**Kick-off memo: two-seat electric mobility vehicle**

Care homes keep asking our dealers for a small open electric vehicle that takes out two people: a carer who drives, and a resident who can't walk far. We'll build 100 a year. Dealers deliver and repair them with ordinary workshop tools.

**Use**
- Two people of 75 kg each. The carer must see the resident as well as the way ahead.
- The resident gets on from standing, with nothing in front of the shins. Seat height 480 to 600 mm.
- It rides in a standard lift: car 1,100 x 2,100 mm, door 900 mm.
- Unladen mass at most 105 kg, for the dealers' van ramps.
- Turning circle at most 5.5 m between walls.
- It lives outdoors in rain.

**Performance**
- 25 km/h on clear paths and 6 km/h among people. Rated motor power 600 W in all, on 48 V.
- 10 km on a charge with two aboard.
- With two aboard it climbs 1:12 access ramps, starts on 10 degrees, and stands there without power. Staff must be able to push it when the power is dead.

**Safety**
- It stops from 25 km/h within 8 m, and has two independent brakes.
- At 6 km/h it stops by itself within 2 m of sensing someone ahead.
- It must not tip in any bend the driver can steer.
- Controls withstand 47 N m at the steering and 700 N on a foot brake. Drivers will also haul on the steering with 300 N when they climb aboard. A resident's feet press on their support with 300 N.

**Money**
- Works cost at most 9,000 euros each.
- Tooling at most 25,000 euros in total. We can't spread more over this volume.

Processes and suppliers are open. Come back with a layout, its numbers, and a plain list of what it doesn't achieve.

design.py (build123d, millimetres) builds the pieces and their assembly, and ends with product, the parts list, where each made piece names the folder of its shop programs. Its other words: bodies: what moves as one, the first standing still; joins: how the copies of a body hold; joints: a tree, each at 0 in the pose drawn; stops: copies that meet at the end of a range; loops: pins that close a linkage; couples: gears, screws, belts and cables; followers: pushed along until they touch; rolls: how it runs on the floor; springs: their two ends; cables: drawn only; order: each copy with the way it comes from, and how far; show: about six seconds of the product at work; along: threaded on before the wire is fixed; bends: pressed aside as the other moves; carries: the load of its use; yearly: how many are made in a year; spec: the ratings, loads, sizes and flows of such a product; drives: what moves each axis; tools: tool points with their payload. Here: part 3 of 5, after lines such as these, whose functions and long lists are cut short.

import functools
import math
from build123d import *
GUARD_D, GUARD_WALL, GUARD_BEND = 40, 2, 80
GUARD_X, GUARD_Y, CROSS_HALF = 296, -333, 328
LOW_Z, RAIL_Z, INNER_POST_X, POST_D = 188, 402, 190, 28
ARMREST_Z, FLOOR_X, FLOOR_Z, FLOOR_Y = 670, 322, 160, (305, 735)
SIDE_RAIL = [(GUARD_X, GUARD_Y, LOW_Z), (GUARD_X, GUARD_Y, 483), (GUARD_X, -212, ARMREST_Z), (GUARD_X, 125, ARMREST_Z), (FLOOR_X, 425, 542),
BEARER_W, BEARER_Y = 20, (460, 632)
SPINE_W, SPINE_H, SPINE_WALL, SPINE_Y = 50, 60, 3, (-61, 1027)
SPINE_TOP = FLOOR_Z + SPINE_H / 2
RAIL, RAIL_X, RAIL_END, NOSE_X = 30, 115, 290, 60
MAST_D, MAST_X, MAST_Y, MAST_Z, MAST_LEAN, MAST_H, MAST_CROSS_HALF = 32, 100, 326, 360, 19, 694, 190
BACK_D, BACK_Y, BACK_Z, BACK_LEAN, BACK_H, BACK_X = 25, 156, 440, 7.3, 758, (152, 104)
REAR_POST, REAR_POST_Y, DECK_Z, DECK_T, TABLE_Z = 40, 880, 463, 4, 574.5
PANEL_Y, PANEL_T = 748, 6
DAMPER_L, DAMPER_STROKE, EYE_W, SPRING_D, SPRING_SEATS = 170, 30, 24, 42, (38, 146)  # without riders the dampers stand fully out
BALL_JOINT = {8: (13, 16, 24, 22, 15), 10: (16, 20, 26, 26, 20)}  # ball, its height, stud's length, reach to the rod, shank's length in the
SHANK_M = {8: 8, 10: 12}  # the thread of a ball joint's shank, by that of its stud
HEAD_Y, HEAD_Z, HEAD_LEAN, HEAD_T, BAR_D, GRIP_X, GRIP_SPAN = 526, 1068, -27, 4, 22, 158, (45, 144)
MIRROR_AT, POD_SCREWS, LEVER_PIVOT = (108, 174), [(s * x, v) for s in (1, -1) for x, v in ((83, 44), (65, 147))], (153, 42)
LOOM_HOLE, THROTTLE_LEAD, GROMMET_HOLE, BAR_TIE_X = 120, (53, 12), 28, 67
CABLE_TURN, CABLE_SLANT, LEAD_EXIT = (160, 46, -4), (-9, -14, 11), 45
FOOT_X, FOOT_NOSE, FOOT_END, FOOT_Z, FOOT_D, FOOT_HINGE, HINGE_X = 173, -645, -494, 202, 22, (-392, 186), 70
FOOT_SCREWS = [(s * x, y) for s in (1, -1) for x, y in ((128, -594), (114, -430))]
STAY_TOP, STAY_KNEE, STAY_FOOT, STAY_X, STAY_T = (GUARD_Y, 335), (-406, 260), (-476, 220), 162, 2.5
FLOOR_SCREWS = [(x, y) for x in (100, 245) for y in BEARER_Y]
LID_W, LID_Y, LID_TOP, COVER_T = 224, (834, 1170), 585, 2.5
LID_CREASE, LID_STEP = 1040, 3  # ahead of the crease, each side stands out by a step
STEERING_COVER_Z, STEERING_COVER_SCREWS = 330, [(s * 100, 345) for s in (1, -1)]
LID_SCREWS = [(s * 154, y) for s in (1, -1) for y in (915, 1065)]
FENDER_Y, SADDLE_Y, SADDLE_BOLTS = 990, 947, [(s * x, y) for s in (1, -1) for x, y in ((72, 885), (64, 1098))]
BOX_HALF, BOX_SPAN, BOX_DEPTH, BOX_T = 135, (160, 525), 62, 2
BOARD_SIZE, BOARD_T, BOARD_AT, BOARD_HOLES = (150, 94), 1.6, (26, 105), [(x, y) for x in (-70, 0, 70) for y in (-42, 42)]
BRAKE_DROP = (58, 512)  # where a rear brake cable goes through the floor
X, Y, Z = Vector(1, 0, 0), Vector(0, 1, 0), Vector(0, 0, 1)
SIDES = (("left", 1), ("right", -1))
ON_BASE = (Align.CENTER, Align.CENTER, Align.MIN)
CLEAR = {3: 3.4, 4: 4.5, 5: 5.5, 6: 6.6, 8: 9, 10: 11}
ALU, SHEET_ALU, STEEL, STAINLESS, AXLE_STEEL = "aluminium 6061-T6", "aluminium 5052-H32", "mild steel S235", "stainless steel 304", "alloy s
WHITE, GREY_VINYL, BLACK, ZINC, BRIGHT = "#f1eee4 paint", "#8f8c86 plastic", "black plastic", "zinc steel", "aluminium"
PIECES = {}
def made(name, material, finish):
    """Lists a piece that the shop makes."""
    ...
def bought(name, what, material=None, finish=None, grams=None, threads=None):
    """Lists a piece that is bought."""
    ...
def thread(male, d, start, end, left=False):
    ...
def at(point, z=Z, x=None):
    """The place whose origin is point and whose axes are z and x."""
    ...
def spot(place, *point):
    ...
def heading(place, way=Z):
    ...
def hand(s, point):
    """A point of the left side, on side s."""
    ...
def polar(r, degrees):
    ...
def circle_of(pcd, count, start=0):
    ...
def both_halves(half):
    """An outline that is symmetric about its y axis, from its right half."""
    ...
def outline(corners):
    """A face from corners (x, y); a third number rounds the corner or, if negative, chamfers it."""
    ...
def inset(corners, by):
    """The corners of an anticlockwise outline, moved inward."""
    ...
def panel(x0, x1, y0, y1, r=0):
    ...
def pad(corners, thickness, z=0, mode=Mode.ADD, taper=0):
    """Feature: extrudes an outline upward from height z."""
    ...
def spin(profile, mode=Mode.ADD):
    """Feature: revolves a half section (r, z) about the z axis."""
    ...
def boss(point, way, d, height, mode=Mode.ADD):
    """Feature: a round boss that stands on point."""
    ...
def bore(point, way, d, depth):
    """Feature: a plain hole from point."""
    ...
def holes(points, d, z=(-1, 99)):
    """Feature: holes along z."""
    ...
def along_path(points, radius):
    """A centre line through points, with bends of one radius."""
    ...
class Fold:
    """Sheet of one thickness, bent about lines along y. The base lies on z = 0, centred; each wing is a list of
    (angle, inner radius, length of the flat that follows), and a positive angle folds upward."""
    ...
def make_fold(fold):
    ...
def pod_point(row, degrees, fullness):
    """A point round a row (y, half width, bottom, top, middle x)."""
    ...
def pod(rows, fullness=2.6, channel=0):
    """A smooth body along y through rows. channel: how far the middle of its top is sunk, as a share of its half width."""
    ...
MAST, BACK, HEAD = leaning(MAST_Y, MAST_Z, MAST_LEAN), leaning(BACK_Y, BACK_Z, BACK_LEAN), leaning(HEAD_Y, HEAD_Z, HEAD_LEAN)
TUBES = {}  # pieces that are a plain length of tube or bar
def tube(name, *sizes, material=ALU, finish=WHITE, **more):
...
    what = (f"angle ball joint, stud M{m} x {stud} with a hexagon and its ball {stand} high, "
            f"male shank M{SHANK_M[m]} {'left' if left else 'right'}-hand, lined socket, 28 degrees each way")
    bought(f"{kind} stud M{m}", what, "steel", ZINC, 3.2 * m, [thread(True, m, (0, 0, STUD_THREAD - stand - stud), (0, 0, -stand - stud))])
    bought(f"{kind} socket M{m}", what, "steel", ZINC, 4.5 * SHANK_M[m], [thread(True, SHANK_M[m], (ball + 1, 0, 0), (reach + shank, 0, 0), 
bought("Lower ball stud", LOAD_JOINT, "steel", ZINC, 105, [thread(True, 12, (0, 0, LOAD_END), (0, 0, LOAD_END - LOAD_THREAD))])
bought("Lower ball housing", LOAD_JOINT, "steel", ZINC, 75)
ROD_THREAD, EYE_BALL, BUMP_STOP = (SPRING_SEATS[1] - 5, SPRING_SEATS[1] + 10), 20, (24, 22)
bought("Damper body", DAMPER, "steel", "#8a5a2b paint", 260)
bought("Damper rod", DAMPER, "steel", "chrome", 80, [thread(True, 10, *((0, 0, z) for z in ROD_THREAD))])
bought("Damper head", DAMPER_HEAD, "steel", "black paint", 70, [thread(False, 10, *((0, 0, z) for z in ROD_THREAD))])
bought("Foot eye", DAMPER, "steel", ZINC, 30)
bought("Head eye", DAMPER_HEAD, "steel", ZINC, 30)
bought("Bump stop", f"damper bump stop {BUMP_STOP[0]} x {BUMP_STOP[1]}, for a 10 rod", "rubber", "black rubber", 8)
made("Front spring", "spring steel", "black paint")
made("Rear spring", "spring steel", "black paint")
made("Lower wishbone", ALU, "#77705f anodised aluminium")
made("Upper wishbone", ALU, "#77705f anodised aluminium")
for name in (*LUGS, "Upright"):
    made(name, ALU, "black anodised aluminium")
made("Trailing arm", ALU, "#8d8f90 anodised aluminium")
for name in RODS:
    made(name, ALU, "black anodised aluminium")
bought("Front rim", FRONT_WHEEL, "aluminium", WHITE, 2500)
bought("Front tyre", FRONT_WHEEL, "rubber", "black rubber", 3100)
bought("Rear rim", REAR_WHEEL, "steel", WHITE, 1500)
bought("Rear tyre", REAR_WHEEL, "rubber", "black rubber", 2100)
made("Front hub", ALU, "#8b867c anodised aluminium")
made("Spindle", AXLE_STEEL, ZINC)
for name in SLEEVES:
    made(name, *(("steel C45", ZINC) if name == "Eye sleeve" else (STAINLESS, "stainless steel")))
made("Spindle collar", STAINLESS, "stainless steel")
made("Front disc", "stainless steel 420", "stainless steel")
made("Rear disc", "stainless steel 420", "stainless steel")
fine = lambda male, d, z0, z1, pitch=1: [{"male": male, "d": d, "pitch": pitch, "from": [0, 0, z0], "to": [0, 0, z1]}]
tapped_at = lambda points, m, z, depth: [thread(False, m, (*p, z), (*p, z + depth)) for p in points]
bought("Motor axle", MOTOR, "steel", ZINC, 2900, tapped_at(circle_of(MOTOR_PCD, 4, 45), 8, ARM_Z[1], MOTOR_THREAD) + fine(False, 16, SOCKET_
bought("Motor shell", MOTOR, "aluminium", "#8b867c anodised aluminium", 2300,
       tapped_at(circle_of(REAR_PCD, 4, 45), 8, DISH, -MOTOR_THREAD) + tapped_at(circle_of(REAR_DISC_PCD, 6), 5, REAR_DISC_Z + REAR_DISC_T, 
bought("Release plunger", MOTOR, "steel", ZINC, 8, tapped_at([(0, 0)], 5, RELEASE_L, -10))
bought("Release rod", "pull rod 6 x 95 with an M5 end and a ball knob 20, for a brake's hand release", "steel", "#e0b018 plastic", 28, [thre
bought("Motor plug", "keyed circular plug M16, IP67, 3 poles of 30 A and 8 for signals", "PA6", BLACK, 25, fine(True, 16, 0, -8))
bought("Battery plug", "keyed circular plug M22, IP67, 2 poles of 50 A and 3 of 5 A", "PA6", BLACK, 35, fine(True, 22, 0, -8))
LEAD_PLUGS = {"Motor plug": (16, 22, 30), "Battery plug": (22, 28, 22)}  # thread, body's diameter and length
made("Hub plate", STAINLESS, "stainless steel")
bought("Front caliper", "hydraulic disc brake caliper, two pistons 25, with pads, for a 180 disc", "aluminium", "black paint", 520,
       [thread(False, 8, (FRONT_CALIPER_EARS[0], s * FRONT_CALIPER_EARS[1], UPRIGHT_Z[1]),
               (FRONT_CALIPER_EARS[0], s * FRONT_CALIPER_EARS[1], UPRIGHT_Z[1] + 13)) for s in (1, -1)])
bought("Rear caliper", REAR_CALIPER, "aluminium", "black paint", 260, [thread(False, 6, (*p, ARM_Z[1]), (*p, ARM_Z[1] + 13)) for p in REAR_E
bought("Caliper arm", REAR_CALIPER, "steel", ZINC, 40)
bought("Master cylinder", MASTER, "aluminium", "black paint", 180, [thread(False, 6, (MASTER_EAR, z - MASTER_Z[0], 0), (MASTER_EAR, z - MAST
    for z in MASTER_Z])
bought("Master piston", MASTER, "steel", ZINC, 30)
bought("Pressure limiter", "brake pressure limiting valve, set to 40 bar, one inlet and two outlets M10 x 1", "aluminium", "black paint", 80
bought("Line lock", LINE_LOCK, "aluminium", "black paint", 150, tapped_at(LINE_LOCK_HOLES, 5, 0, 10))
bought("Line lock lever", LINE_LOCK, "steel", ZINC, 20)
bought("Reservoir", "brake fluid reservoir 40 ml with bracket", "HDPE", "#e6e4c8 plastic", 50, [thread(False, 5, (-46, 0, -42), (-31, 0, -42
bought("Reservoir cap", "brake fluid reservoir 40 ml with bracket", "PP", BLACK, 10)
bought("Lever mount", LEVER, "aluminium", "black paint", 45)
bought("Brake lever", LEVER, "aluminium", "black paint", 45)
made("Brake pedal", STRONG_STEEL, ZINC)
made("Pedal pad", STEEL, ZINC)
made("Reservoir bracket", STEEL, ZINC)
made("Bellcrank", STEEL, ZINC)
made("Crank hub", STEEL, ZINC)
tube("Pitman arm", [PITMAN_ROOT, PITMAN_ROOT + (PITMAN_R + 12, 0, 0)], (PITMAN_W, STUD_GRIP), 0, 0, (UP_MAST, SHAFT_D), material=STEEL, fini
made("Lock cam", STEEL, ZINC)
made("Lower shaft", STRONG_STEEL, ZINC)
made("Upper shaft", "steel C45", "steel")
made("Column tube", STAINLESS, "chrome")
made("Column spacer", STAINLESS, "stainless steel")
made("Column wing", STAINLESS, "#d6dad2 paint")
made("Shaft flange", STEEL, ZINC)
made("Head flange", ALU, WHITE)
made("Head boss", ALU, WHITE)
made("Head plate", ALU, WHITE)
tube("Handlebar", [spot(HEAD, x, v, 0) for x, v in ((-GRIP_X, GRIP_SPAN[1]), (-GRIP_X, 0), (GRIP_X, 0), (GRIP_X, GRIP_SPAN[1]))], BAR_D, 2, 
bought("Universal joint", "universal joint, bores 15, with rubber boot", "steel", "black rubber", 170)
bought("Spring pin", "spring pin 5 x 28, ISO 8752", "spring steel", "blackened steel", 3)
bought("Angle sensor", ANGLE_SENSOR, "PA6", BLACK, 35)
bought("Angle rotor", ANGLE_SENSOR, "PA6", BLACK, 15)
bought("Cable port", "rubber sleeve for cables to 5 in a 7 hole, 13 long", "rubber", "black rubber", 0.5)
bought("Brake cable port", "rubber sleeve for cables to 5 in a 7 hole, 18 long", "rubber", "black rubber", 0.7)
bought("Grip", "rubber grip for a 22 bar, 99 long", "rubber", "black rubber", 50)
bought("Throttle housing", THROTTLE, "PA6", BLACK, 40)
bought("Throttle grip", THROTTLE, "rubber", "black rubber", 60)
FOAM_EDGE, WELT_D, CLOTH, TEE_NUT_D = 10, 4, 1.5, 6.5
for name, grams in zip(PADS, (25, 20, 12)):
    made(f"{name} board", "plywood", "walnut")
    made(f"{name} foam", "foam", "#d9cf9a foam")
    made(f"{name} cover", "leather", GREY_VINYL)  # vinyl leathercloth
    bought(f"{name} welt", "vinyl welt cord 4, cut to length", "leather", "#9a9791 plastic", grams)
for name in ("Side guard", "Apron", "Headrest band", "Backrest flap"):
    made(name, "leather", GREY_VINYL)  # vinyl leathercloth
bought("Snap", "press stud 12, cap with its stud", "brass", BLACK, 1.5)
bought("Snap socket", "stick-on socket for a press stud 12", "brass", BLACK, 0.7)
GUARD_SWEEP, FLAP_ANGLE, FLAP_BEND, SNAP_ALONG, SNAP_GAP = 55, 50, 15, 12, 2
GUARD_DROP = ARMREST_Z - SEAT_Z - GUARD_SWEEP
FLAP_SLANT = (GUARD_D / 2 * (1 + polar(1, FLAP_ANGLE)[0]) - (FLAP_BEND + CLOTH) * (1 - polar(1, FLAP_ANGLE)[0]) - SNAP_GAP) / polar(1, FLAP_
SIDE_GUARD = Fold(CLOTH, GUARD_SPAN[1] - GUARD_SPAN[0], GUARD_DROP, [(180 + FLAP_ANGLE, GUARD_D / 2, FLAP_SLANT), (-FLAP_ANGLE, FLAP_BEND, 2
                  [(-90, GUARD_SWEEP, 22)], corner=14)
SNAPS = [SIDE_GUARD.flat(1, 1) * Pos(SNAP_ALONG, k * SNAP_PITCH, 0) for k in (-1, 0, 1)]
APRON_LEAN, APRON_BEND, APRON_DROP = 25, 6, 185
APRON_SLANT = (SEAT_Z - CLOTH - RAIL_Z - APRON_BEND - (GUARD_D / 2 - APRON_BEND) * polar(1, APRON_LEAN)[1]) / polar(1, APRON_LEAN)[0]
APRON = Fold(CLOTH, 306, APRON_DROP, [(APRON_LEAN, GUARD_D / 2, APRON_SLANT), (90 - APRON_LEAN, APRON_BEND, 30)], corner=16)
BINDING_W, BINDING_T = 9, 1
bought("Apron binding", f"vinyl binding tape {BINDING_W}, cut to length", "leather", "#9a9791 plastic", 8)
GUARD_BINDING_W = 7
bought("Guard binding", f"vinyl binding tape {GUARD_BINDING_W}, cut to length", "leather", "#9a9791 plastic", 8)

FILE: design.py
BACK_TAPER = math.degrees(math.atan2(BACK_X[0] - BACK_X[1], BACK_H))
BAND_WING = [(BACK_TAPER - 90, 65 + BACK_D / 2, 80)]
HEAD_BAND = Fold(CLOTH, BACK_D + WEB_T, 2 * (BACK_X[1] - 65 * math.tan(math.radians(45 - BACK_TAPER / 2))), BAND_WING, BAND_WING)
BACK_FLAP = Fold(CLOTH, 64, BACK_D / 2 + WEB_T, [(-90, BACK_D / 2, 20)], corner=6)


def make_side_guard():
    with BuildPart() as part:
        SIDE_GUARD.build()
        for snap in SNAPS:
            bore(spot(snap, 0, 0, -0.5), heading(snap), 4, CLOTH + 1)
    return part.part


def make_apron_binding():
    """It lies on the apron's front, along its sides and its lower edge."""
    bend, w = (APRON_LEAN, GUARD_D / 2 + CLOTH, APRON_SLANT), APRON.width / 2 - BINDING_W
    with BuildPart() as part:
        add(make_fold(Fold(BINDING_T, APRON.width, APRON_DROP, [bend], corner=APRON.corner)))
        pad(panel(BINDING_W - APRON_DROP / 2, 2 * APRON_DROP, -w, w, APRON.corner - BINDING_W), APRON_DROP, -1, Mode.SUBTRACT)
    return part.part


def make_guard_binding():
    """It lies on the side guard's face, along its edges and round its flap."""
    def layer(more, narrower):
        t, r = BINDING_T + 2 * more, BINDING_T + more
        over = [(180 + FLAP_ANGLE, GUARD_D / 2 + CLOTH - more, FLAP_SLANT), (-FLAP_ANGLE, FLAP_BEND - r, SIDE_GUARD.wings[1][1][2] - narrower)]
        fold = Fold(t, SIDE_GUARD.width - 2 * narrower, GUARD_DROP, over, [(-90, GUARD_SWEEP - r, 22)], corner=SIDE_GUARD.corner - narrower)
        return Pos(0, 0, -more) * make_fold(fold)

    tape, middle = layer(0, 0), layer(0.3, GUARD_BINDING_W)
    with BuildPart() as part:
        add(tape)
        add(middle, mode=Mode.SUBTRACT)
        pad(panel(-200, 0, -200, 200), -50, 10 - GUARD_SWEEP, Mode.SUBTRACT)  # it ends at the seat
    return part.part


def make_snap():
    with BuildPart() as part:
        spin([(0, -2), (6, -2, 1.5), (6, 0), (2, 0), (2, CLOTH + SNAP_GAP - 0.2, -0.3), (0, CLOTH + SNAP_GAP - 0.2)])
    return part.part


# ======== Footrest and footboards

tube("Footrest loop", [(x, y, FOOT_Z) for x, y in ((-FOOT_X, FOOT_END), (-FOOT_X, FOOT_NOSE), (FOOT_X, FOOT_NOSE), (FOOT_X, FOOT_END))], FOOT_D, 2, 70)
made("Footrest plate", SHEET_ALU, WHITE)
made("Footrest lug", ALU, WHITE)
made("Stay lug", ALU, WHITE)
made("Footrest board", "plywood", "#d98e26 varnished beech")
made("Footboard left", "plywood", "#d98e26 varnished beech")
made("Footboard right", "plywood", "#d98e26 varnished beech")
made("Upper stay", STAINLESS, "stainless steel")
made("Lower stay", STAINLESS, "stainless steel")
STAY_SCREWS = {"Stay screw": 3, "Knee screw": 6}  # shoulder's length
for name, shoulder in STAY_SCREWS.items():
    bought(name, f"pan head screw with shoulder, DIN 923 M5 x {shoulder}, 5.8", "steel", ZINC, 4, [thread(True, 5, (0, 0, 0), (0, 0, -7))])
FOOT_BACK, FOOT_PLATE_T, FOOT_BOARD_T, FLOOR_BOARD_T, COUNTERBORE, BOARD_EDGE = -411, 3, 15, 18, (13, 6), 2
FOOT_TOP, FLOOR_TOP = FOOT_Z + FOOT_PLATE_T / 2, FLOOR_Z + GUARD_D / 2
STAYS = {"Upper stay": math.dist(STAY_TOP, STAY_KNEE), "Lower stay": math.dist(STAY_KNEE, STAY_FOOT)}


def make_footrest_plate():
    with BuildPart() as part:
        pad(both_halves([(FOOT_X - FOOT_D / 2, FOOT_NOSE + FOOT_D / 2, 70 - FOOT_D / 2), (FOOT_X - FOOT_D / 2, FOOT_BACK, 28)]), FOOT_PLATE_T)
        pad(panel(-60, 60, -595, -460, 25), FOOT_PLATE_T, mode=Mode.SUBTRACT)
        holes(FOOT_SCREWS, CLEAR[5])
    return part.part


def make_footrest_lug():
    """Its heel bears under the lower cross tube when the footrest is down."""
    (y, z), top = FOOT_HINGE, FOOT_TOP - FOOT_PLATE_T
    with BuildPart() as part:
        pad([(y - 130, top), (y - 130, top - 8, 3), (y - 10, z - 24, 30), (GUARD_Y - 7, z - 28, 3),
             (GUARD_Y - 7, LOW_Z - 10), (y + 16, z - 4, 8), (y + 12, top, 10)], LUG_PLATE)
        holes([(GUARD_Y, LOW_Z)], GUARD_D + 0.06)
        holes([FOOT_HINGE], 8.2)
    return part.part


def make_stay_lug():
    y, z = STAY_FOOT
    with BuildPart() as part:
        pad([(y - 14, FOOT_TOP), (y + 14, FOOT_TOP), (y + 7, z + 8, 6), (y - 7, z + 8, 6)], LUG_PLATE)
        holes([STAY_FOOT], 5)
    return part.part


def make_stay(name):
    with BuildPart() as part:
        pad([(-8, -8, 7.5), (STAYS[name] + 8, -8, 7.5), (STAYS[name] + 8, 8, 7.5), (-8, 8, 7.5)], STAY_T)
        holes([(0, 0), (STAYS[name], 0)], 7.2)
    return part.part


def make_stay_screw(name):
    """The shoulder's end bears on z = 0."""
    shoulder = STAY_SCREWS[name]
    with BuildPart() as part:
        spin([(0, -7), (2.5, -7, -0.5), (2.5, 0), (3.5, 0), (3.5, shoulder), (5.5, shoulder), (5.5, shoulder + 2.7, 0.6), (0, shoulder + 2.7)])
        pad(panel(-6, 6, -0.6, 0.6), 1.3, shoulder + 1.4, Mode.SUBTRACT)
    return part.part


def make_wood_board(corners, thickness, screws):
    with BuildPart() as part:
        pad(corners, thickness)
        fillet(part.edges().group_by(Axis.Z)[-1], BOARD_EDGE)
        holes(screws, CLEAR[5])
        holes(screws, COUNTERBORE[0], (thickness - COUNTERBORE[1], thickness))
    return part.part


def make_footrest_board():
    return make_wood_board(both_halves([(153, -630, 54), (153, FOOT_BACK, 25)]), FOOT_BOARD_T, FOOT_SCREWS)


def make_footboard(s):
    foot = SIDE_RAIL[-1][1]
    corners = [(70, 328, 25), (298, 328, 62), (298, foot + 26, 12), (320, foot + 62, 60), (320, 708, 80), (70, 708, 25)]
    return make_wood_board([(s * x, y, r) for x, y, r in corners], FLOOR_BOARD_T, [(s * x, y) for x, y in FLOOR_SCREWS])


# ======== Covers: vacuum-formed over a tool that is the cover's inside

made("Lid", "ABS", "#f4f4f2 plastic")
made("Fender", "ABS", "#f4f4f2 plastic")
made("Cowl", "ABS", "#96928e plastic")
made("Hatch", "ABS", "#b9b8b6 plastic")
made("Tunnel", "ABS", "#96928e plastic")
made("Steering cover", SHEET_ALU, "#3c3f44 paint")
made("Hose bracket", SHEET_ALU, "#8d8a80 anodised aluminium")
DRAFT, LID_Z = 3, DECK_Z + DECK_T
LID_PLAN = both_halves([(LID_W / 2 + LID_STEP, LID_Y[0], 28), (LID_W / 2 + LID_STEP, LID_CREASE - 6, 30), (LID_W / 2, LID_CREASE + 6, 30), (LID_W / 2, LID_Y[1], 28)])
LID_RIM = both_halves([(170, 792, 48), (170, 1198, 48)])
REAR_LAMP_AT, TAIL_LAMPS = (1138, 535), [(s * 112, 1186) for s in (1, -1)]
LID_POST_D, LID_SPACER_D = 30, 14
LID_HOLES = [(SADDLE_BOLTS, LID_TOP - LID_Z, LID_SPACER_D + 1), (LID_SCREWS, COVER_T, CLEAR[5]), (TAIL_LAMPS, COVER_T, CLEAR[6])]


def rear_lamp_place(s):
    """On the lid's side, in the lid's own frame."""
    y, z = REAR_LAMP_AT[0], REAR_LAMP_AT[1] - LID_Z
    return at((s * (LID_W / 2 - z * math.tan(math.radians(DRAFT))), y, z), (s * polar(1, DRAFT)[0], 0, polar(1, DRAFT)[1]), Z)


def lid_form(under):
    """The lid's solid on a slab, smaller all round by under."""
    with BuildPart(mode=Mode.PRIVATE) as part:
        pad(inset(LID_PLAN, under), LID_TOP - LID_Z - under, taper=DRAFT)
        fillet(part.edges().group_by(Axis.Z)[-1], 14 - under)
        pad(panel(-200, 200, 760, 1230), 10, COVER_T - under - 10)
        fillet([e for e in part.edges().filter_by(Plane.XY) if abs(e.center().Z - COVER_T + under) < 0.01 and abs(e.center().X) < 150 and 800 < e.center().Y < 1200], 3 + under)
    return part.part


def make_lid():
    with BuildPart() as part:
        add(lid_form(0))
        add(lid_form(COVER_T), mode=Mode.SUBTRACT)
        pad(LID_RIM, 200, mode=Mode.INTERSECT)
        holes([(0, SADDLE_Y)], LID_POST_D, (-1, 200))
        for points, z, d in LID_HOLES:
            holes(points, d, (z - COVER_T - 1, z + 1))
        for s in (1, -1):
            bore(spot(rear_lamp_place(s), 0, 0, 1), -heading(rear_lamp_place(s)), CLEAR[6], 6)
    return part.part


FENDER_RIM = [(143, -132, 6), (186, -132, 10), (272, -88, 12), (272, 88, 12), (186, 132, 10), (143, 132, 6)]
FENDER_ARCH = (-263, (172, 243), (282, 210))  # height of its axis under the deck; x and radius at the skirt and at the lip


def fender_form(under):
    """The fender's solid, smaller all round by under; its top lies on z = 0."""
    axis, (x0, r0), (x1, r1) = FENDER_ARCH
    slope = (r1 - r0) / (x1 - x0)
    arch = [(x, r0 + slope * (x - x0) - under * math.hypot(1, slope)) for x in (150, 300)]
    with BuildPart(mode=Mode.PRIVATE) as part:
        revolve(Pos(0, 0, axis) * (Plane.XZ * outline([(150, 0), (300, 0), *arch[::-1]])), Axis((0, 0, axis), X))
        extrude(Plane.XZ * outline([(120, -110), (184 - under, -110), (171 - under * 0.89, -under, 6 - under), (120, -under)]), amount=150, both=True)
        pad(panel(120, 300, -150, 150), 110, -110, Mode.INTERSECT)
    return part.part

def make_fender():
    with BuildPart() as part:
        add(fender_form(0))
        pad(FENDER_RIM, 110, -100, Mode.INTERSECT)
        add(fender_form(COVER_T), mode=Mode.SUBTRACT)
        holes([(x, y - FENDER_Y) for x, y in LID_SCREWS if x > 0], CLEAR[5], (-10, 1))
    return part.part


COWL_HALF, COWL_BACK, COWL_FOOT, COWL_SIDE_T = 150, 856, SPINE_TOP + 10, 2  # its sides are drawn thinner than its front
COWL_DEPTH = COWL_BACK - PANEL_Y + COVER_T
COWL_ARCH = [(790, COWL_FOOT - 20), (790, 392, 90), (COWL_BACK + 20, 452)]  # in the side view
COWL_GAP = [(-68, COWL_FOOT - 40), (-40, TUNNEL_TOP + 3, 28), (40, TUNNEL_TOP + 3, 28), (68, COWL_FOOT - 40)]  # for the tunnel


def cowl_form(under, aside, below=0):
    """The cowl's solid, smaller by under at its front and by aside round its sides; z points forward from its open back."""
    with BuildPart(mode=Mode.PRIVATE) as part:
        rim = panel(-COWL_HALF, COWL_HALF, 120, DECK_Z - 2, 38)
        pad(inset(rim, aside - below * math.tan(math.radians(DRAFT))), COWL_DEPTH - under + below, -below, taper=DRAFT)
        fillet(part.edges().group_by(Axis.Z)[-1], 28 - under)
    return part.part


def make_cowl():
    with BuildPart() as part:
        add(cowl_form(0, 0))
        add(cowl_form(COVER_T, COWL_SIDE_T), mode=Mode.SUBTRACT)
        pad(panel(-200, 200, COWL_FOOT, 500), 200, mode=Mode.INTERSECT)
        pad(COWL_GAP, 200, mode=Mode.SUBTRACT)
        extrude(Plane.YZ * outline([(z, COWL_BACK - y, *r) for y, z, *r in [*COWL_ARCH, (COWL_BACK + 20, COWL_FOOT - 20)]]), amount=200, both=True, mode=Mode.SUBTRACT)
        holes([(0, ISOLATOR_Z)], 22.5, (50, 200))
        holes(HATCH_SCREWS, CLEAR[5], (50, 200))
    return part.part


def make_hatch():
    with BuildPart() as part:
        pad(panel(-80, 80, 314, 390, 4), 2)
        holes([(0, ISOLATOR_Z)], 22.5)
        holes(HATCH_SCREWS, CLEAR[5])
    return part.part


TUNNEL_SPAN, TUNNEL_SLANT = (345, 744), 78
TUNNEL_WING = [(-TUNNEL_SLANT, 25, (TUNNEL_TOP - 2 - FLOOR_TOP - 30 * (1 - polar(1, TUNNEL_SLANT)[0])) / polar(1, TUNNEL_SLANT)[1]), (TUNNEL_SLANT, 3, 18)]
TUNNEL = Fold(2, TUNNEL_SPAN[1] - TUNNEL_SPAN[0], 30, TUNNEL_WING, TUNNEL_WING, corner=4)
HOSE_BRACKET = Fold(3, 60, 122, [(-90, 4, 24)], corner=4)
HOSE_EYE = HOSE_BRACKET.base / 2 - 20
COVER_BEND = 2
STEERING_COVER = Fold(1.5, 250, 112, [(90, COVER_BEND, 20)], corner=5)


def make_tunnel():
    with BuildPart() as part:
        TUNNEL.build()
        holes([(s * TUNNEL_SCREW_X, y - sum(TUNNEL_SPAN) / 2) for s in (1, -1) for y in BEARER_Y], CLEAR[5], (FLOOR_TOP - TUNNEL_TOP, -20))
        holes([(s * BRAKE_DROP[0], BRAKE_DROP[1] - sum(TUNNEL_SPAN) / 2) for s in (1, -1)], 9, (FLOOR_TOP - TUNNEL_TOP, -20))
    return part.part


def make_steering_cover():
    """It lies over the drag link, and its flange is screwed to the rear bulkhead."""
    with BuildPart() as part:
        STEERING_COVER.build()
        for x, z in STEERING_COVER_SCREWS:
            STEERING_COVER.hole(1, 0, z - STEERING_COVER_Z - COVER_BEND - STEERING_COVER.t, x, CLEAR[5])
    return part.part


def make_hose_bracket():
    with BuildPart() as part:
        HOSE_BRACKET.build()
        holes([(RAIL / 2 - HOSE_BRACKET.base / 2, y) for y in OUTRIGGER_SCREWS], CLEAR[5])
        holes([(HOSE_EYE, 0)], GROMMETS["Hose grommet"][0])
    return part.part


# ======== Saddle, mirrors and lamps

made("Saddle base", ALU, WHITE)
made("Saddle tube", ALU, WHITE)
made("Saddle gusset", ALU, WHITE)
made("Lid spacer", STAINLESS, "stainless steel")
bought("Saddle clamp", "two-step seat post clamp 32 and 27.2, with its bolts", "aluminium", "black paint", 30)
bought("Saddle post", "seat post 27.2 x 200", "aluminium", "chrome", 190)
bought("Saddle", "wide cruiser saddle with rail clamp", "foam", "#26282b plastic", 700)
bought("Rail clamp", "wide cruiser saddle with rail clamp", "steel", "blackened steel", 150)
BASE_T, SADDLE_TUBE_D, SADDLE_TUBE_L, POST_TOP, SLIT = 6, 32, 74, 738, (3, 26)
SADDLE_BORE = 27.26  # for a 27.2 saddle post; bored after welding


def make_lid_spacer():
    """The saddle's bolts clamp through it, not through the lid."""
    return make_ring(CLEAR[6], LID_SPACER_D, COVER_T)


def make_saddle_base():
    with BuildPart() as part:
        pad(both_halves([(0, 900, 40), (84, 866, 11), (84, 900, 11), (48, 960, 60), (76, 1084, 10), (76, 1112, 8), (50, 1112, 8), (0, 1030, 25)]), BASE_T)
        holes([(0, SADDLE_Y)], 28)
        holes(SADDLE_BOLTS, CLEAR[6])
    return part.part


def make_saddle_tube():
    with BuildPart() as part:
        spin(panel(SADDLE_BORE / 2, SADDLE_TUBE_D / 2, 0, SADDLE_TUBE_L))
        with BuildSketch(Plane.XZ):
            with Locations((0, SADDLE_TUBE_L)):
                SlotOverall(2 * SLIT[1], SLIT[0], rotation=90)
        extrude(amount=-SADDLE_TUBE_D, mode=Mode.SUBTRACT)
    return part.part


def make_saddle_gusset():
    with BuildPart() as part:
        pad([(0, 0), (28, 0), (28, 5), (5, 28), (0, 28)], GUSSET_T)
    return part.part


def make_saddle_clamp():
    """Drawn tightened on the post."""
    with BuildPart() as part:
        spin([(SADDLE_TUBE_D / 2, 0), (20.5, 0, 1.5), (20.5, 15, 1.5), (13.58, 15), (13.58, 9), (SADDLE_TUBE_D / 2, 9)])
        boss((-14, 23, 7.5), X, 11, 28)
    return part.part


def make_saddle_post():
    with BuildPart() as part:
        spin([(11.5, -200), (13.6, -200, -0.5), (13.6, -44), (17, -36), (17, -24), (11, -24), (11, 0), (0, 0), (0, -30), (11.5, -30)])
    return part.part


SADDLE_ROWS = [(-196, 10, 50, 60), (-184, 27, 38, 70), (-150, 40, 28, 73), (-110, 58, 20, 72), (-65, 100, 14, 72),
               (-15, 121, 12, 79), (26, 118, 14, 85), (56, 92, 20, 84), (68, 46, 38, 72)]  # y, half width, bottom, top
SADDLE_SEAM = [(3, -22.5), (4, 22.5), (5, 45), (6, 45), (7, 45)]  # the row, and the angle round it


def make_saddle():
    with BuildPart() as part:
        add(pod([(*row, 0) for row in SADDLE_ROWS], 3, channel=0.05))
        for s in (1, -1):
            seam = Edge.make_spline([hand(s, pod_point((*SADDLE_ROWS[k], 0), degrees, 3)) for k, degrees in SADDLE_SEAM])
            sweep(at(seam @ 0, seam % 0) * Face(Wire.make_circle(1.8)), seam)
        bore((0, 0, 0), Z, 34, 30)
    return part.part


def make_rail_clamp():
    """Drawn tightened on the post."""
    with BuildPart() as part:
        boss((0, 0, -18), Z, 34, 48)
        boss((-24, 18, -4), X, 13, 48)  # its bolt
        bore((0, 0, -18), Z, 21.96, 18)
    return part.part


MIRROR_STALK = [(0, 0, 0), heading(HEAD) * -22, (40, 22, 74)]
MIRROR_HEAD = at(Vector(MIRROR_STALK[2]) - (4, 0, 2), -Y, polar(1, -56)[0] * X + polar(1, -56)[1] * Z)
MIRROR_ROWS = [(0, 7, -6, 6, 0), (14, 19, -14, 14, -2), (38, 28, -20, 22, -2), (68, 31, -22, 23, 0), (92, 29, -19, 19, 2), (105, 23, -14, 13, 4), (110, 13, -9, 7, 5)]
for side, s in SIDES:
    bought(f"Mirror {side}", f"rear-view mirror on an M8 stalk, {side}", "zinc", "chrome", 210, [thread(True, 8, (0, 0, 0), heading(HEAD) * 14)])
    bought(f"Mirror glass {side}", f"rear-view mirror on an M8 stalk, {side}", "glass", "chrome", 25)


def make_mirror(s):
    with BuildPart() as part:
        add(MIRROR_HEAD * pod(MIRROR_ROWS).split(Plane.XY.offset(-8)))
        add(Solid.make_sphere(9).moved(Pos(MIRROR_STALK[2])))
        sweep(at((0, 0, 0), -heading(HEAD)) * Face(Wire.make_circle(4.5)), along_path(MIRROR_STALK, 12))
        boss(MIRROR_STALK[2], MIRROR_STALK[1] - Vector(MIRROR_STALK[2]), 13, 20)  # the sleeve of its ball joint
        boss((0, 0, 0), -heading(HEAD), 14, 8)
        boss((0, 0, 0), heading(HEAD), 8, 14)
        if s < 0:
            mirror(about=Plane.YZ, mode=Mode.REPLACE)
    return part.part


def make_mirror_glass(s):
    with BuildPart() as part:
        add(MIRROR_HEAD * Solid.extrude(Pos(0, 0, -10) * outline([(-18, 26, 10), (14, 26, 10), (24, 97, 15), (-21, 97, 15)]), (0, 0, 2)))
        if s < 0:
            mirror(about=Plane.YZ, mode=Mode.REPLACE)
    return part.part


HEAD_LAMP, LAMP_HEIGHT = "head lamp on a foot, LED, 12 V 10 W", 68
bought("Head lamp", HEAD_LAMP, "aluminium", "black paint", 150, [thread(False, 6, (0, 0, 0), (0, 0, 12))])
bought("Head lamp lens", HEAD_LAMP, "glass", "clear", 10)
SIDE_LAMP, LAMP_BASE_T, LAMP_RIM = "clear indicator lamp on a rubber base, LED, 12 V 1 W, M6 stud", 3, [(-31, -12, 10), (31, -19, 16), (31, 19, 16), (-31, 12, 10)]
bought("Side lamp", SIDE_LAMP, "PC", "chrome", 25, [thread(True, 6, (0, 0, 0), (0, 0, -11))])
bought("Lamp base", SIDE_LAMP, "rubber", "black rubber", 5)
bought("Tail lamp", "tail and stop lamp, LED, 12 V 1 W, M6 stud", "PC", BLACK, 25, [thread(True, 6, (0, 0, 0), (0, 0, -14))])


def make_head_lamp():
    with BuildPart() as part:
        section = outline([(0, -30), (17, -30), (24, -12, 20), (25, 14), (26, 14), (26, 28, 2), (19, 28), (15, 20), (0, 20)])
        axis = at((0, 0, LAMP_HEIGHT), -Y)
        add(axis * Solid.revolve(Plane.XZ * section, 360, Axis.Z))
        for k in range(12):  # cooling grooves
            add(axis * Rot(0, 0, 30 * k + 15) * Solid.make_box(10, 4, 40, Plane((19, -2, -31))), mode=Mode.SUBTRACT)
        boss((0, 0, 0), Z, 14, LAMP_HEIGHT - 16)
        bore((0, 0, 0), Z, 6, 12)
    return part.part


def make_head_lamp_lens():
    with BuildPart() as part:
        spin([(0, 20), (14.5, 20), (14.5, 22), (8, 26, 10), (0, 26)])
    return part.part


def make_side_lamp():
    with BuildPart() as part:
        pad(LAMP_RIM, 14, LAMP_BASE_T)
        fillet(part.edges().group_by(Axis.Z)[-1], 9)
        for x in range(-18, 19, 6):  # the flutes of its lens
            bore((x, -20, LAMP_BASE_T + 14.6), Y, 3, 40)
        boss((0, 0, LAMP_BASE_T), -Z, 6, LAMP_BASE_T + 11)
    return part.part


def make_lamp_base():
    with BuildPart() as part:
        pad(inset(LAMP_RIM, -1.5), LAMP_BASE_T)
        holes([(0, 0)], 6)
    return part.part


def make_tail_lamp():
    with BuildPart() as part:
        pad(panel(-20, 20, -9, 9, 4), 22)
        fillet(part.edges().group_by(Axis.Z)[-1], 3)
        boss((0, 0, 0), -Z, 6, 14)
    return part.part


# ======== Electrics

made("Sensor housing", "ASA", "#f4f4f2 plastic")
made("Display pod", "ASA", "#4a4b4e plastic")
made("Box tray", SHEET_ALU, "#7b7d80 paint")
made("Box end", SHEET_ALU, "#7b7d80 paint")
made("Box foot", SHEET_ALU, "#7b7d80 paint")
made("Box rim", SHEET_ALU, "#7b7d80 paint")
made("Box gasket", "foam", "black foam")
made("Box cover", SHEET_ALU, "#7b7d80 paint")
made("Supervisor board", "FR4", "green")
SENSOR_BOX, SENSOR_EYE, POD_DEPTH, POD_WINDOW = (48, 44, 46), 31, 34, (60, 76, 136)
DISPLAY_T, DISPLAY_LAP, DISPLAY_TAPE = 10, 5, 1  # its thickness, its lap behind the window, and the tape's thickness
DISPLAY_BACK = POD_DEPTH - 3 - DISPLAY_TAPE - DISPLAY_T
POD_FITTINGS, POD_LEAD_DEPTH = {"Turn switch": (-48, 52), "Rocker": (48, 52)}, 21  # the rocker is for a slow mode, once there is a fast key
BOX = at(spot(MAST, 0, sum(BOX_SPAN) / 2, -MAST_D / 2), -heading(MAST), -X)
BOX_L = BOX_SPAN[1] - BOX_SPAN[0]
# The box is welded tight all round. Its cover squeezes a closed-cell gasket by a third, and its end flaps are drip edges
RIM_T, GASKET_T, GASKET_GAP, CLINCH_HOLE = 3, 3, 2, 5.4
RIM_Z = BOX_DEPTH - BOX_T - GASKET_GAP - RIM_T
TRAY_WING, COVER_WING = [(90, BOX_T, RIM_Z - 2 * BOX_T)], [(-90, BOX_T, 12)]
BOX_TRAY = Fold(BOX_T, BOX_L, 2 * BOX_HALF - 4 * BOX_T, TRAY_WING, TRAY_WING)
BOX_COVER = Fold(BOX_T, 2 * BOX_HALF, BOX_L, COVER_WING, COVER_WING, corner=3)
COVER_SCREWS = [(s * (BOX_HALF - 11), y) for s in (1, -1) for y in (-150, -50, 50, 150)] + [(x, s * (BOX_L / 2 - 8.5)) for s in (1, -1) for x in (-50, 50)]
DRIVE_AT, DRIVE_SIZE, CONVERTER_AT, CONVERTER_SIZE = [(s * 54, -50) for s in (1, -1)], (80, 140, 36), (-75, 115), (46, 70, 22)
DRIVE_HOLES, CONVERTER_HOLES = [(x, y) for x in (-28, 28) for y in (-55, 55)], [(0, -25), (0, 25)]
BUS_AT, BUS_SIZE, BUS_HOLES = (0, 20), (20, 56, 24), [(0, y) for y in (-20, 0, 20)]
BOX_UNITS = [*(("Motor drive", p, DRIVE_HOLES) for p in DRIVE_AT), ("Converter", CONVERTER_AT, CONVERTER_HOLES), ("Bus block", BUS_AT, BUS_HOLES)]
HARNESS_AT, YOKE_GLAND_AT, FOOT_GLAND_AT, STOP_AT, STANDOFF, UNIT_FOOT = (45, -150), (60, 40), (-110, 28), (0, 120), 8, 4.5
LANES, LANE_D, YOKE_CABLE_D = circle_of(12, 5, 18), (7, 4.5, 5, 5, 4.5), 8  # five cables side by side in each harness gland
FRONT_CABLE_D, BOWDEN_D, TIES_Y, SPINE_TIES_Y = LANE_D[1], 5, (-110, 50), (680, 770)
FRONT_CABLE_X, BOWDEN_RUN = RAIL_X - RAIL / 2 - FRONT_CABLE_D / 2, ((SPINE_W + BOWDEN_D) / 2, FLOOR_Z - SPINE_H / 2 + 5)
# Fittings in the box's left side: name, place along the mast
BOX_FITTINGS = [("Service socket", 58), ("Charge socket", 27), ("Key switch", -42), ("Rocker", -72), ("Rocker", -100)]
FITTING_HEADS = {"Service socket": (18, 10), "Charge socket": (19, 10), "Key switch": (20, 9), "Rocker": (21, 6), "Turn switch": (21, 8), "Stop button": (32, 22)}  # diameter, height
# Neither socket takes the other's plug
SOCKET_FLANGE, SOCKET_SCREWS = (26, 2.5), [(x, y) for x in (-10, 10) for y in (-10, 10)]
bought("Service socket", "push-pull data socket for a 7 mm plug, 4 pins, on a square flange with seal and cap, IP67", "PA6", BLACK, 15)
bought("Charge socket", "bayonet charging socket on a square flange with seal and cap, 3 shrouded contacts (plus, minus, drive inhibit), 60 V 5 A, IP67", "PA6", BLACK, 15)
bought("Turn switch", "sealed round rocker switch M16, on-off-on, 12 V 6 A", "PA6", BLACK, 8, fine(True, 16, 0, -10))
# Glands: thread, across flats, height, and each cable's place and diameter
GLANDS = {"Harness gland": (25, 30, 30, list(zip(LANES, LANE_D))), "Yoke gland": (16, 19, 25, [((0, 0), YOKE_CABLE_D)]), "Foot gland": (16, 19, 25, [((0, 0), 4.5)])}
for name, (m, _, _, ways) in GLANDS.items():
    bought(name, f"cable gland M{m} x 1.5, nylon, IP68, with a seal for cables of {', '.join(str(d) for _, d in ways)}", "PA6", BLACK, 0.7 * m, fine(True, m, 0, -8, 1.5))
    bought(f"Gland nut M{m}", f"cable gland locknut M{m} x 1.5, nylon", "PA6", BLACK, 2, fine(False, m, 0, 3, 1.5))
bought("Key switch", "sealed key switch M16, 60 V 3 A, off and on, with two keys alike", "zinc", "nickel", 30, fine(True, 16, 0, -10))
bought("Rocker", "sealed round rocker switch M16, 12 V 6 A", "PA6", BLACK, 8, fine(True, 16, 0, -10))
bought("Stop button", "latching emergency stop button M16, 60 V 3 A, two normally closed contacts", "PA6", "#c0281e plastic", 25, fine(True, 16, 0, -10))
bought("Panel nut", "panel nut M16 x 1", "brass", "nickel", 3, fine(False, 16, 0, 3))
bought("Isolator", "battery isolator switch 60 V 100 A, M22 bush", "PA6", BLACK, 130, fine(True, 22, 0, -16))
bought("Isolator nut", "panel nut M22 x 1", "brass", "nickel", 6, fine(False, 22, 0, 3))
bought("Contactor", "sealed DC contactor 48 V 50 A, 48 V coil, with terminal boots", "PA6", BLACK, 230)
bought("Fuse holder", "covered bolt-down fuse holder with 40 A 58 V fuse", "PA6", BLACK, 50)
bought("Key fuse holder", "covered bolt-down fuse holder with 3 A 58 V fuse", "PA6", BLACK, 30)
bought("Charge fuse holder", "covered bolt-down fuse holder with 5 A 58 V fuse", "PA6", BLACK, 30)
bought("Precharge unit", "precharge unit 48 V: 47 ohm and a diode to the load, with a relay that feeds the contactor's coil at 90%", "PA6", BLACK, 60)
bought("Bus block", "covered two-pole distribution block 60 V 60 A", "PA6", BLACK, 60, tapped_at(BUS_HOLES, 4, 0, 8))
bought("Edge strip", f"rubber edge strip for a {PANEL_T} panel, cut to length", "rubber", "black rubber", 3)
bought("Cable tie", "black nylon tie, 4.8 wide and 200 long, for a square rail", "PA6", BLACK, 1.4)
bought("Long cable tie", "black nylon tie, 4.8 wide and 300 long, for a square rail", "PA6", BLACK, 2)
bought("Bar cable tie", "black nylon tie, 4.8 wide and 120 long", "PA6", BLACK, 0.9)
BATTERY_SOCKET = Vector(DECK_GROMMET[0], -BATTERY_SIZE[1] / 2, 48)
bought("Battery", "lithium-ion pack 13S 48 V 9.6 Ah, in a case with M5 inserts, with protection board, thermistor and keyed socket", "ABS", "#26344f plastic", 3300,
       [thread(False, 5, (x, y - BATTERY_Y, 0), (x, y - BATTERY_Y, 10)) for x, y in BATTERY_SCREWS]
       + [{**fine(False, 22, 0, 0)[0], "from": list(BATTERY_SOCKET), "to": list(BATTERY_SOCKET + Y * 10)}])
bought("Motor drive", "four-quadrant brushless motor drive 48 V 30 A with field weakening, which holds the commanded speed and brakes down to it on a set ramp; "
       "inputs for speed, Hall sensors, thermistor, enable, reverse and electric brake; "
       "outputs for a tacho and for a holding brake, which has a supply terminal of its own", "aluminium",
       BRIGHT, 400, [thread(False, 4, (*p, 0), (*p, 8)) for p in DRIVE_HOLES])
bought("Converter", "DC-DC converter 48 V to 12 V 5 A, with input fuse", "aluminium", BRIGHT, 110, [thread(False, 4, (*p, 0), (*p, 8)) for p in CONVERTER_HOLES])
bought("Ultrasonic sensor", "sealed ultrasonic range sensor 18, 12 V, 4 m, 0 to 5 V output", "PA6", BLACK, 15)
bought("Display", "LCD speed and charge display 12 V, 130 x 70, I2C, with a terminal strip", "glass", "#10161c plastic", 110)
bought("Display tape", f"double-sided acrylic foam tape, {DISPLAY_TAPE} thick and {DISPLAY_LAP} wide, cut to length", "foam", "black foam", 1.5)
GROMMETS = {"Plate grommet": (GROMMET_HOLE, DECK_T), "Hose grommet": (14, HOSE_BRACKET.t)}  # hole, panel
for name, (d, t) in GROMMETS.items():
    bought(name, f"rubber grommet, hole {d}, bore {d - 6}, for a {t} panel", "rubber", "black rubber", d / 8)
bought("Standoff", f"STANDOFF M3x{STANDOFF}")
# Plugs: the tube's size and wall, and the finish
PLUGS = {"Guard plug": (GUARD_D, GUARD_WALL, BLACK), "Mast plug": (MAST_D, 2.5, BLACK), "Back plug": (BACK_D, 2.5, BLACK), "Loop plug": (FOOT_D, 2, "#f1eee4 plastic"),
         "Rail plug": ((RAIL, RAIL), 3, BLACK), "Backbone plug": ((SPINE_W, SPINE_H), SPINE_WALL, BLACK)}
for name, (size, _, finish) in PLUGS.items():
    bought(name, f"soft tube end plug, for tube size {size}", "TPE", finish, 6)


def make_plug(name):  # the barbed ribs of its skirt are left off
    """Its skirt is 0.3 a side tight in the tube."""
    size, wall, _ = PLUGS[name]
    with BuildPart() as part:
        if isinstance(size, tuple):
            rim = panel(-size[0] / 2, size[0] / 2, -size[1] / 2, size[1] / 2, wall + 3)
            pad(inset(rim, wall - 0.3), 10, -10)
            pad(inset(rim, wall + 2), 10, -10, Mode.SUBTRACT)
            pad([(x, y, 2.5) for x, y, _ in rim], 3)
            fillet(part.edges().group_by(Axis.Z)[-1], 2)
        else:
            r = size / 2
            spin([(0, 0), (r - wall - 2, 0), (r - wall - 2, -10), (r - wall + 0.3, -10, -1), (r - wall + 0.3, 0), (r, 0), (r, 3, 2), (0, 3)])
    return part.part


def make_sensor_housing():
    w, length, h = SENSOR_BOX
    with BuildPart() as part:
        extrude(Plane.XZ * outline(panel(-w / 2, w / 2, 0, h, 6)), amount=length / 2, both=True)
        chamfer(part.edges().group_by(Axis.Y)[0], 2)
        extrude(Plane.XZ.offset(length / 2 - 8) * outline(panel(3 - w / 2, w / 2 - 3, 13, h - 3, 3)), amount=length, dir=Y, mode=Mode.SUBTRACT)
        bore((0, -length / 2, SENSOR_EYE), Y, 18.3, 8)
        holes([(x, 0) for x in SENSOR_SCREWS], 2.8, (0, 13))
    return part.part


def make_ultrasonic_sensor():
    with BuildPart() as part:
        spin([(0, -24), (9, -24, -0.5), (9, 0), (10, 0), (10, 1.5, 1), (0, 1.5)])
    return part.part


def make_display_pod():
    corners = [(-97, 28, 14), (97, 28, 14), (94, 166, 22), (0, 181, 200), (-94, 166, 22)]
    with BuildPart() as part:
        pad(corners, POD_DEPTH)
        chamfer(part.edges().group_by(Axis.Z)[-1], 3)
        pad(inset(corners, 3), POD_DEPTH - 3, mode=Mode.SUBTRACT)
        pad(panel(-POD_WINDOW[0], *POD_WINDOW, 3), POD_DEPTH, mode=Mode.SUBTRACT)
        for x, y in POD_SCREWS:
            boss((x, y, 0), Z, 10, POD_DEPTH - 3)
        holes(POD_SCREWS, 2.8, (0, 12))
        bore((88, THROTTLE_LEAD[0], THROTTLE_LEAD[1] - HEAD_T / 2), X, 5, 12)
        for s in (1, -1):
            bore((s * LEAD_EXIT, 26, POD_LEAD_DEPTH), Y, 5, 7)
        holes(POD_FITTINGS.values(), 16.3)
    return part.part


DISPLAY_FACE = panel(-POD_WINDOW[0] - DISPLAY_LAP, POD_WINDOW[0] + DISPLAY_LAP, POD_WINDOW[1] - DISPLAY_LAP, POD_WINDOW[2] + DISPLAY_LAP, 2)


def make_display():
    with BuildPart() as part:
        pad(DISPLAY_FACE, DISPLAY_T)
    return part.part


def make_display_tape():
    """An elastic bond all round the window: it seals the pod, and lets it grow past the glass."""
    with BuildPart() as part:
        pad(DISPLAY_FACE, DISPLAY_TAPE)
        pad(panel(-POD_WINDOW[0], *POD_WINDOW, 3), DISPLAY_TAPE, mode=Mode.SUBTRACT)
    return part.part


def make_box_tray():
    with BuildPart() as part:
        BOX_TRAY.build()
        base = (-1, BOX_T + 1)
        holes([(x, v - sum(BOX_SPAN) / 2) for x, v in BOX_BOLTS], CLEAR[5], base)
        holes([(x + dx, y + dy) for _, (x, y), screws in BOX_UNITS for dx, dy in screws], CLEAR[4], base)
        holes([(BOARD_AT[0] + x, BOARD_AT[1] + y) for x, y in BOARD_HOLES], 4.2, base)
        holes([(s * HARNESS_AT[0], HARNESS_AT[1]) for s in (1, -1)], 25.2, base)
        holes([YOKE_GLAND_AT], 16.2, base)
        for name, y in BOX_FITTINGS:
            bore((-BOX_HALF - 1, y, BOX_DEPTH / 2), X, 16.2, BOX_T + 2)
            for dy, dz in SOCKET_SCREWS * name.endswith("socket"):
                bore((-BOX_HALF - 1, y + dy, BOX_DEPTH / 2 + dz), X, CLEAR[3], BOX_T + 2)
    return part.part


def make_box_end(foot):
    half = BOX_HALF - BOX_T
    with BuildPart() as part:
        pad(both_halves([(half, BOX_T, BOX_T), (half, RIM_Z)]), BOX_T)
        if foot:
            holes([FOOT_GLAND_AT], 16.2)
    return part.part


def make_box_frame(thickness, hole):
    """The rim, and the gasket that lies on it."""
    w, h = BOX_HALF, BOX_L / 2
    with BuildPart() as part:
        pad(panel(-w, w, -h, h), thickness)
        pad(panel(20 - w, w - 20, 16 - h, h - 16, 6), thickness, mode=Mode.SUBTRACT)
        holes(COVER_SCREWS, hole)
    return part.part


def make_gland(name):
    """Drawn tightened on its cables."""
    m, af, height, ways = GLANDS[name]
    with BuildPart() as part:
        spin([(0, -8), (m / 2, -8, -0.5), (m / 2, 0), (af / 2 - 1, 0), (af / 2 - 1, height, 4), (0, height)])
        hexagon(af, 5)
        hexagon(af, 9, height / 2 - 3)
        for point, d in ways:
            holes([point], d + 0.1, (-9, height + 1))
    return part.part


def make_box_cover():
    with BuildPart() as part:
        BOX_COVER.build()
        holes([(y, -x) for x, y in COVER_SCREWS], CLEAR[4])
        holes([(STOP_AT[1], -STOP_AT[0])], 16.2)
    return part.part


def make_supervisor_board():
    w, h = BOARD_SIZE
    with BuildPart() as part:
        pad(panel(-w / 2, w / 2, -h / 2, h / 2), BOARD_T)
        holes(BOARD_HOLES, 3.2)
    return part.part


def make_fitting(name):
    d, height = FITTING_HEADS[name]
    with BuildPart() as part:
        spin([(0, -24), (7, -24), (7, -10), (8, -10), (8, 0), (d / 2, 0), (d / 2, height, height / 4), (0, height)])
        if name == "Key switch":
            pad(panel(-1, 1, -5, 5), 14, height)
        if name.endswith("socket"):
            half = SOCKET_FLANGE[0] / 2
            pad(panel(-half, half, -half, half, 3), SOCKET_FLANGE[1])
            holes(SOCKET_SCREWS, CLEAR[3])
    return part.part


def make_panel_nut(d):
    with BuildPart() as part:
        hexagon(d + 4, 3)
        holes([(0, 0)], d)
    return part.part


def make_isolator():
    with BuildPart() as part:
        spin([(0, -50), (10.5, -50), (10.5, -16), (11, -16), (11, 0), (19, 0), (17, 14, 2), (0, 14)])
        pad(panel(-4, 4, -17, 17, 3), 14, 14)
    return part.part


def make_cased_unit(size, screws, m, fins=0):
    """A bought unit in a case, tapped from below."""
    w, length, h = size
    with BuildPart() as part:
        pad(panel(-w / 2, w / 2, -length / 2, length / 2, 4), h)
        for k in range(fins):
            x = (k - (fins - 1) / 2) * 9
            pad(panel(x - 2.5, x + 2.5, -length, length), 6, h - 6, Mode.SUBTRACT)
        holes(screws, m, (0, 2 * m))
    return part.part


def make_battery():
    case = make_cased_unit(BATTERY_SIZE, [(x, y - BATTERY_Y) for x, y in BATTERY_SCREWS], 5)
    with BuildPart() as part:
        add(case)
        bore(BATTERY_SOCKET, Y, LEAD_PLUGS["Battery plug"][0], 10)
    return part.part


def make_footed_unit(name):
    """A bought unit with two studs, on a foot with two screw holes."""
    _, d, height = PANEL_UNITS[name]
    with BuildPart() as part:
        pad(panel(-35, 35, -12, 12, 6), UNIT_FOOT)
        pad(panel(-20, 20, -d / 2, d / 2, 6), height)
        for s in (1, -1):
            boss((s * 10, 0, height), Z, 6, 10)
        holes([(-28, 0), (28, 0)], CLEAR[5])
    return part.part


def make_edge_strip():
    with BuildPart() as part:
        pad(inset(PANEL_WINDOW, -0.2), PANEL_T)
        pad(inset(PANEL_WINDOW, -3), 1.5, -1.5)
        pad(inset(PANEL_WINDOW, 1.5), PANEL_T + 2, -2, Mode.SUBTRACT)
    return part.part


def tie_loop(name):
    """What a tie is drawn closed round; its head lies on the first edge."""
    h, w, up, r = RAIL / 2, SPINE_W / 2, SPINE_H / 2, BAR_D / 2
    low, wide = BOWDEN_RUN[1] - FLOOR_Z + 3, w + BOWDEN_D + 0.2
    return {"Cable tie": [(-h, -h, 0), (h, -h, 0), (h, h, 0), (-h, h, 0), (-h - FRONT_CABLE_D - 0.6, 0, FRONT_CABLE_D / 2)],
            "Long cable tie": [(w, up, 0), (-w, up, 0), (-wide, low, 2), (-wide, -up, 2), (wide, -up, 2), (wide, low, 2)],
            "Bar cable tie": [(-r, r, r - 0.2), (-r, -r, r - 0.2), (4.2, -r, r - 0.2), (r + BOWDEN_D + 1.8, 0, 2.5), (4.2, r, r - 0.2)]}[name]


def make_cable_tie(name):
    loop = tie_loop(name)
    a, b = (Vector(corner[:2]) for corner in loop[:2])
    with BuildPart() as part:
        pad(inset(loop, -1.3), 4.8, -2.4)
        with Locations(at((a + b) / 2, (b - a).cross(Z), Z)):
            Box(7.9, 8, 5.6, align=ON_BASE)
        pad(loop, 10, -5, Mode.SUBTRACT)
    return part.part


def make_grommet(name):
    r, t = GROMMETS[name][0] / 2, GROMMETS[name][1]
    with BuildPart() as part:
        spin([(r - 3, -2), (r, -2), (r + 1.2, -0.5), (r + 1.2, 0), (r, 0), (r, t), (r + 3, t), (r + 3, t + 2, 1), (r - 3, t + 2)])
    return part.part

# ======== Where every copy goes, in the order of assembly
# Screws and jam nuts in metal that have no nylon-insert nut are set with thread locker, and the screws through
# the control box's wall with sealant. Neither is listed as a join

PLACES, BODIES, JOINS, ORDER = {}, {"frame": []}, [], []
JOINTS, LOOPS, STOPS, COUPLES, SPRINGS, DRIVES, FOLLOWERS, BENDS = [], [], [], [], [], [], [], []
BENCHES = [ORDER]
OUT = 300


def new(name, place, body="frame"):
    """One more copy of a piece."""
    PLACES.setdefault(name, []).append(place)
    BODIES.setdefault(body, []).append(copy := f"{name}-{len(PLACES[name])}")
    return copy


def step(copies, way=None, **more):
    """way: the move, or the list of moves, from its place outward."""
    ways = way if isinstance(way, list) else [way] * (way is not None)
    moves = {"from": tuple(ways[0].normalized()), "travel": ways[0].length} if len(ways) == 1 else {"path": [tuple(v) for v in ways]} if ways else {}
    BENCHES[-1].append({"put": copies, **moves, **more})


def put(name, place, way=None, body="frame", **joins):
    """A new copy and its step; a join's word names the copies that it is joined to."""
    copy = new(name, place, body)
    step([copy], way)
    for how, others in joins.items():
        JOINS.extend([copy, other, how] for other in ([others] if isinstance(others, str) else others))
    return copy


class aside:
    """What is put inside this block is built on the bench, and then goes in as one."""

    def __init__(self, name, way):
        self.name, self.way = name, way

    def __enter__(self):
        BENCHES.append([])

    def __exit__(self, *_):
        steps = BENCHES.pop()
        BENCHES[-1].append({"group": self.name, "steps": steps})
        step([f"@{self.name}"], self.way)


def lay(name, way=None, shift=(0, 0, 0), turn=Location(), **more):
    """Puts a tube where it was drawn, or a copy of it further on."""
    return put(name, Pos(shift) * turn * TUBES[name].place, way, **more)


def screw(kind, m, length, point, out, body="frame", then=()):
    """A screw whose head bears at point and faces out; then: the further moves of its way out."""
    name = f"{kind} screw M{m}x{length}"
    bought(name, f"{SCREW_KINDS[kind]} M{m}x{length}", finish="stainless steel")
    return put(name, at(point, out), [Vector(out).normalized() * (length + 3), *then], body)


def tapping_screw(point, out, body="frame"):
    bought("Tapping screw", "TAPPING 3.5x13")
    return put("Tapping screw", at(point, out), Vector(out).normalized() * 16, body)

def nut(m, point, out, body="frame", kind="Lock", travel=14, then=()):
    name = f"{kind} nut M{m}"
    if name not in PIECES:
        bought(name, f"{'ISO10511' if kind == 'Lock' else 'ISO4035'} M{m}")
    return put(name, at(point, out), [Vector(out).normalized() * travel, *then], body)


def bolt(kind, m, length, point, out, grip, body="frame", then=()):
    out = Vector(out).normalized()
    return screw(kind, m, length, point, out, body, then), nut(m, Vector(point) - out * grip, -out, body, travel=length - grip + 2)


def rivet_nuts(name, copy, place=Location()):
    """Sets the rivet nuts in a copy of a tube that lies at place."""
    for point, out in NUT_SEATS[name]:
        seat = place * at(point, out)
        put("Rivet nut", seat, heading(seat) * 20, crimp=copy)


def bearing(number, place, way, inner_body, outer_body, **seats):
    """seats: inner and outer name the copies that the rings are pressed on and into."""
    rings = {ring: new(f"Bearing {number} {ring}", place, body) for ring, body in (("inner", inner_body), ("outer", outer_body))}
    step(list(rings.values()), way)
    JOINS.extend([rings[ring], seat, "press"] for ring, seat in seats.items())
    return rings


def ball_joint(m, centre, stud_way, shank_way, stud_body, socket_body, kind="Ball"):
    """Screws a ball joint with its jam nut into the rod or arm that is on the bench."""
    shank_way, reach = Vector(shank_way).normalized(), BALL_JOINT[m][3]
    stud_way = Vector(stud_way)
    with aside(f"ball joint {sum(len(places) for name, places in PLACES.items() if ' socket M' in name) + 1}", shank_way * -40):
        step([new(f"{kind} stud M{m}", at(centre, -stud_way), stud_body),
              new(f"{kind} socket M{m}", at(centre, shank_way * stud_way.dot(shank_way) - stud_way, shank_way), socket_body)])
        nut(SHANK_M[m], Vector(centre) + shank_way * reach, -shank_way, socket_body, "Left thin" if kind == "Left ball" else "Thin", travel=-30)


def stud_nut(m, centre, stud_way, grip, body, then=(), kind="Ball"):
    """The nut of a ball stud that goes through a piece of that thickness."""
    stand, stud = ANGLE_JOINTS[kind, m]
    nut(m, Vector(centre) + stud_way * (stand + grip), stud_way, body, travel=stud - grip + 0.5, then=then)


def rod(name, ends, stud_way, stud_bodies, grips, body, way, then, kind="Ball"):
    """A rod with a ball joint in each end; it swings from the first, which has the left-hand thread, and the second closes a loop.
    then: the further moves of each stud's nut."""
    along, kinds = (ends[1] - ends[0]).normalized(), ("Left ball", kind)
    with aside(body, way):
        put(name, at(ends[0] + along * BALL_JOINT[8][3], along), None, body)
        for end, stud_body, s, kind in zip(ends, stud_bodies, (1, -1), kinds):
            ball_joint(8, end, stud_way, along * s, stud_body, body, kind)
    for end, grip, stud_body, moves, kind in zip(ends, grips, stud_bodies, then, kinds):
        stud_nut(8, end, stud_way, grip, stud_body, moves, kind)
    joint(body, "ball", stud_bodies[0], body, ends[0], along)
    LOOPS.append({"type": "ball", "between": [body, stud_bodies[1]], "at": tuple(ends[1])})


def joint(name, kind, on, moves, point, axis, span=None, **more):
    JOINTS.append({"name": name, "type": kind, "on": on, "moves": moves, "at": tuple(point), "axis": tuple(axis), **({"range": list(span)} if span else {}), **more})


def damper(corner, eye, top, bolt_way, arm, spring, way):
    along = (top - eye).normalized()
    place, body, piston = at(eye, along, bolt_way), f"{corner} damper", f"{corner} damper rod"
    with aside(body, way):
        parts = [new("Damper body", place, body), new("Damper rod", place, piston)]
        step([*parts, new("Foot eye", at(eye, bolt_way), arm)])
        BENDS.append([put("Bump stop", place * Pos(0, 0, ROD_THREAD[0] - BUMP_STOP[1]), along * 60, piston, press=parts[1]), parts[0]])
        coil = put(spring, place * Pos(0, 0, SPRING_SEATS[0]), along * 150)
        step([new("Damper head", place, piston), new("Head eye", at(top, bolt_way))], along * 40)
    joint(piston, "ball", "frame", piston, top, along)
    joint(f"{corner} suspension", "slide", piston, body, eye, along, (0, DAMPER_STROKE))
    LOOPS.append({"type": "ball", "between": [body, arm], "at": tuple(eye)})
    STOPS.extend({"joint": f"{corner} suspension", "at": end, "between": parts} for end in (0, DAMPER_STROKE))
    SPRINGS.append({"copy": coil, "from": [body, tuple(eye + along * SPRING_SEATS[0])], "to": [piston, tuple(eye + along * SPRING_SEATS[1])]})


def fitting(name, place, panel_t, panel_nut="Panel nut", body="frame", then=()):
    put(name, place, heading(place) * 70, body)
    put(panel_nut, place * Pos(0, 0, -panel_t) * Rot(180, 0, 0), [heading(place) * -(45 if name == "Isolator" else 25), *then], body)


def tie(name, place, on_copy, body="frame"):
    step([copy := new(name, place, body)], in_place="tied")
    JOINS.append([copy, on_copy, "tie"])


def side_lamp(place, travel, panel_t):
    step([new("Side lamp", place), new("Lamp base", place)], heading(place) * travel)
    nut(6, spot(place, 0, 0, -panel_t), -heading(place))


def half_turn(s, y=0):
    """Takes a copy of the left side over to side s, about an upright line at y."""
    return Location() if s > 0 else Pos(0, 2 * y, 0) * Rot(0, 0, 180)


def roll_over(s, z):
    """Takes a copy of the left side over to side s, about a lengthwise line at height z."""
    return Location() if s > 0 else Pos(0, 0, 2 * z) * Rot(0, 180, 0)
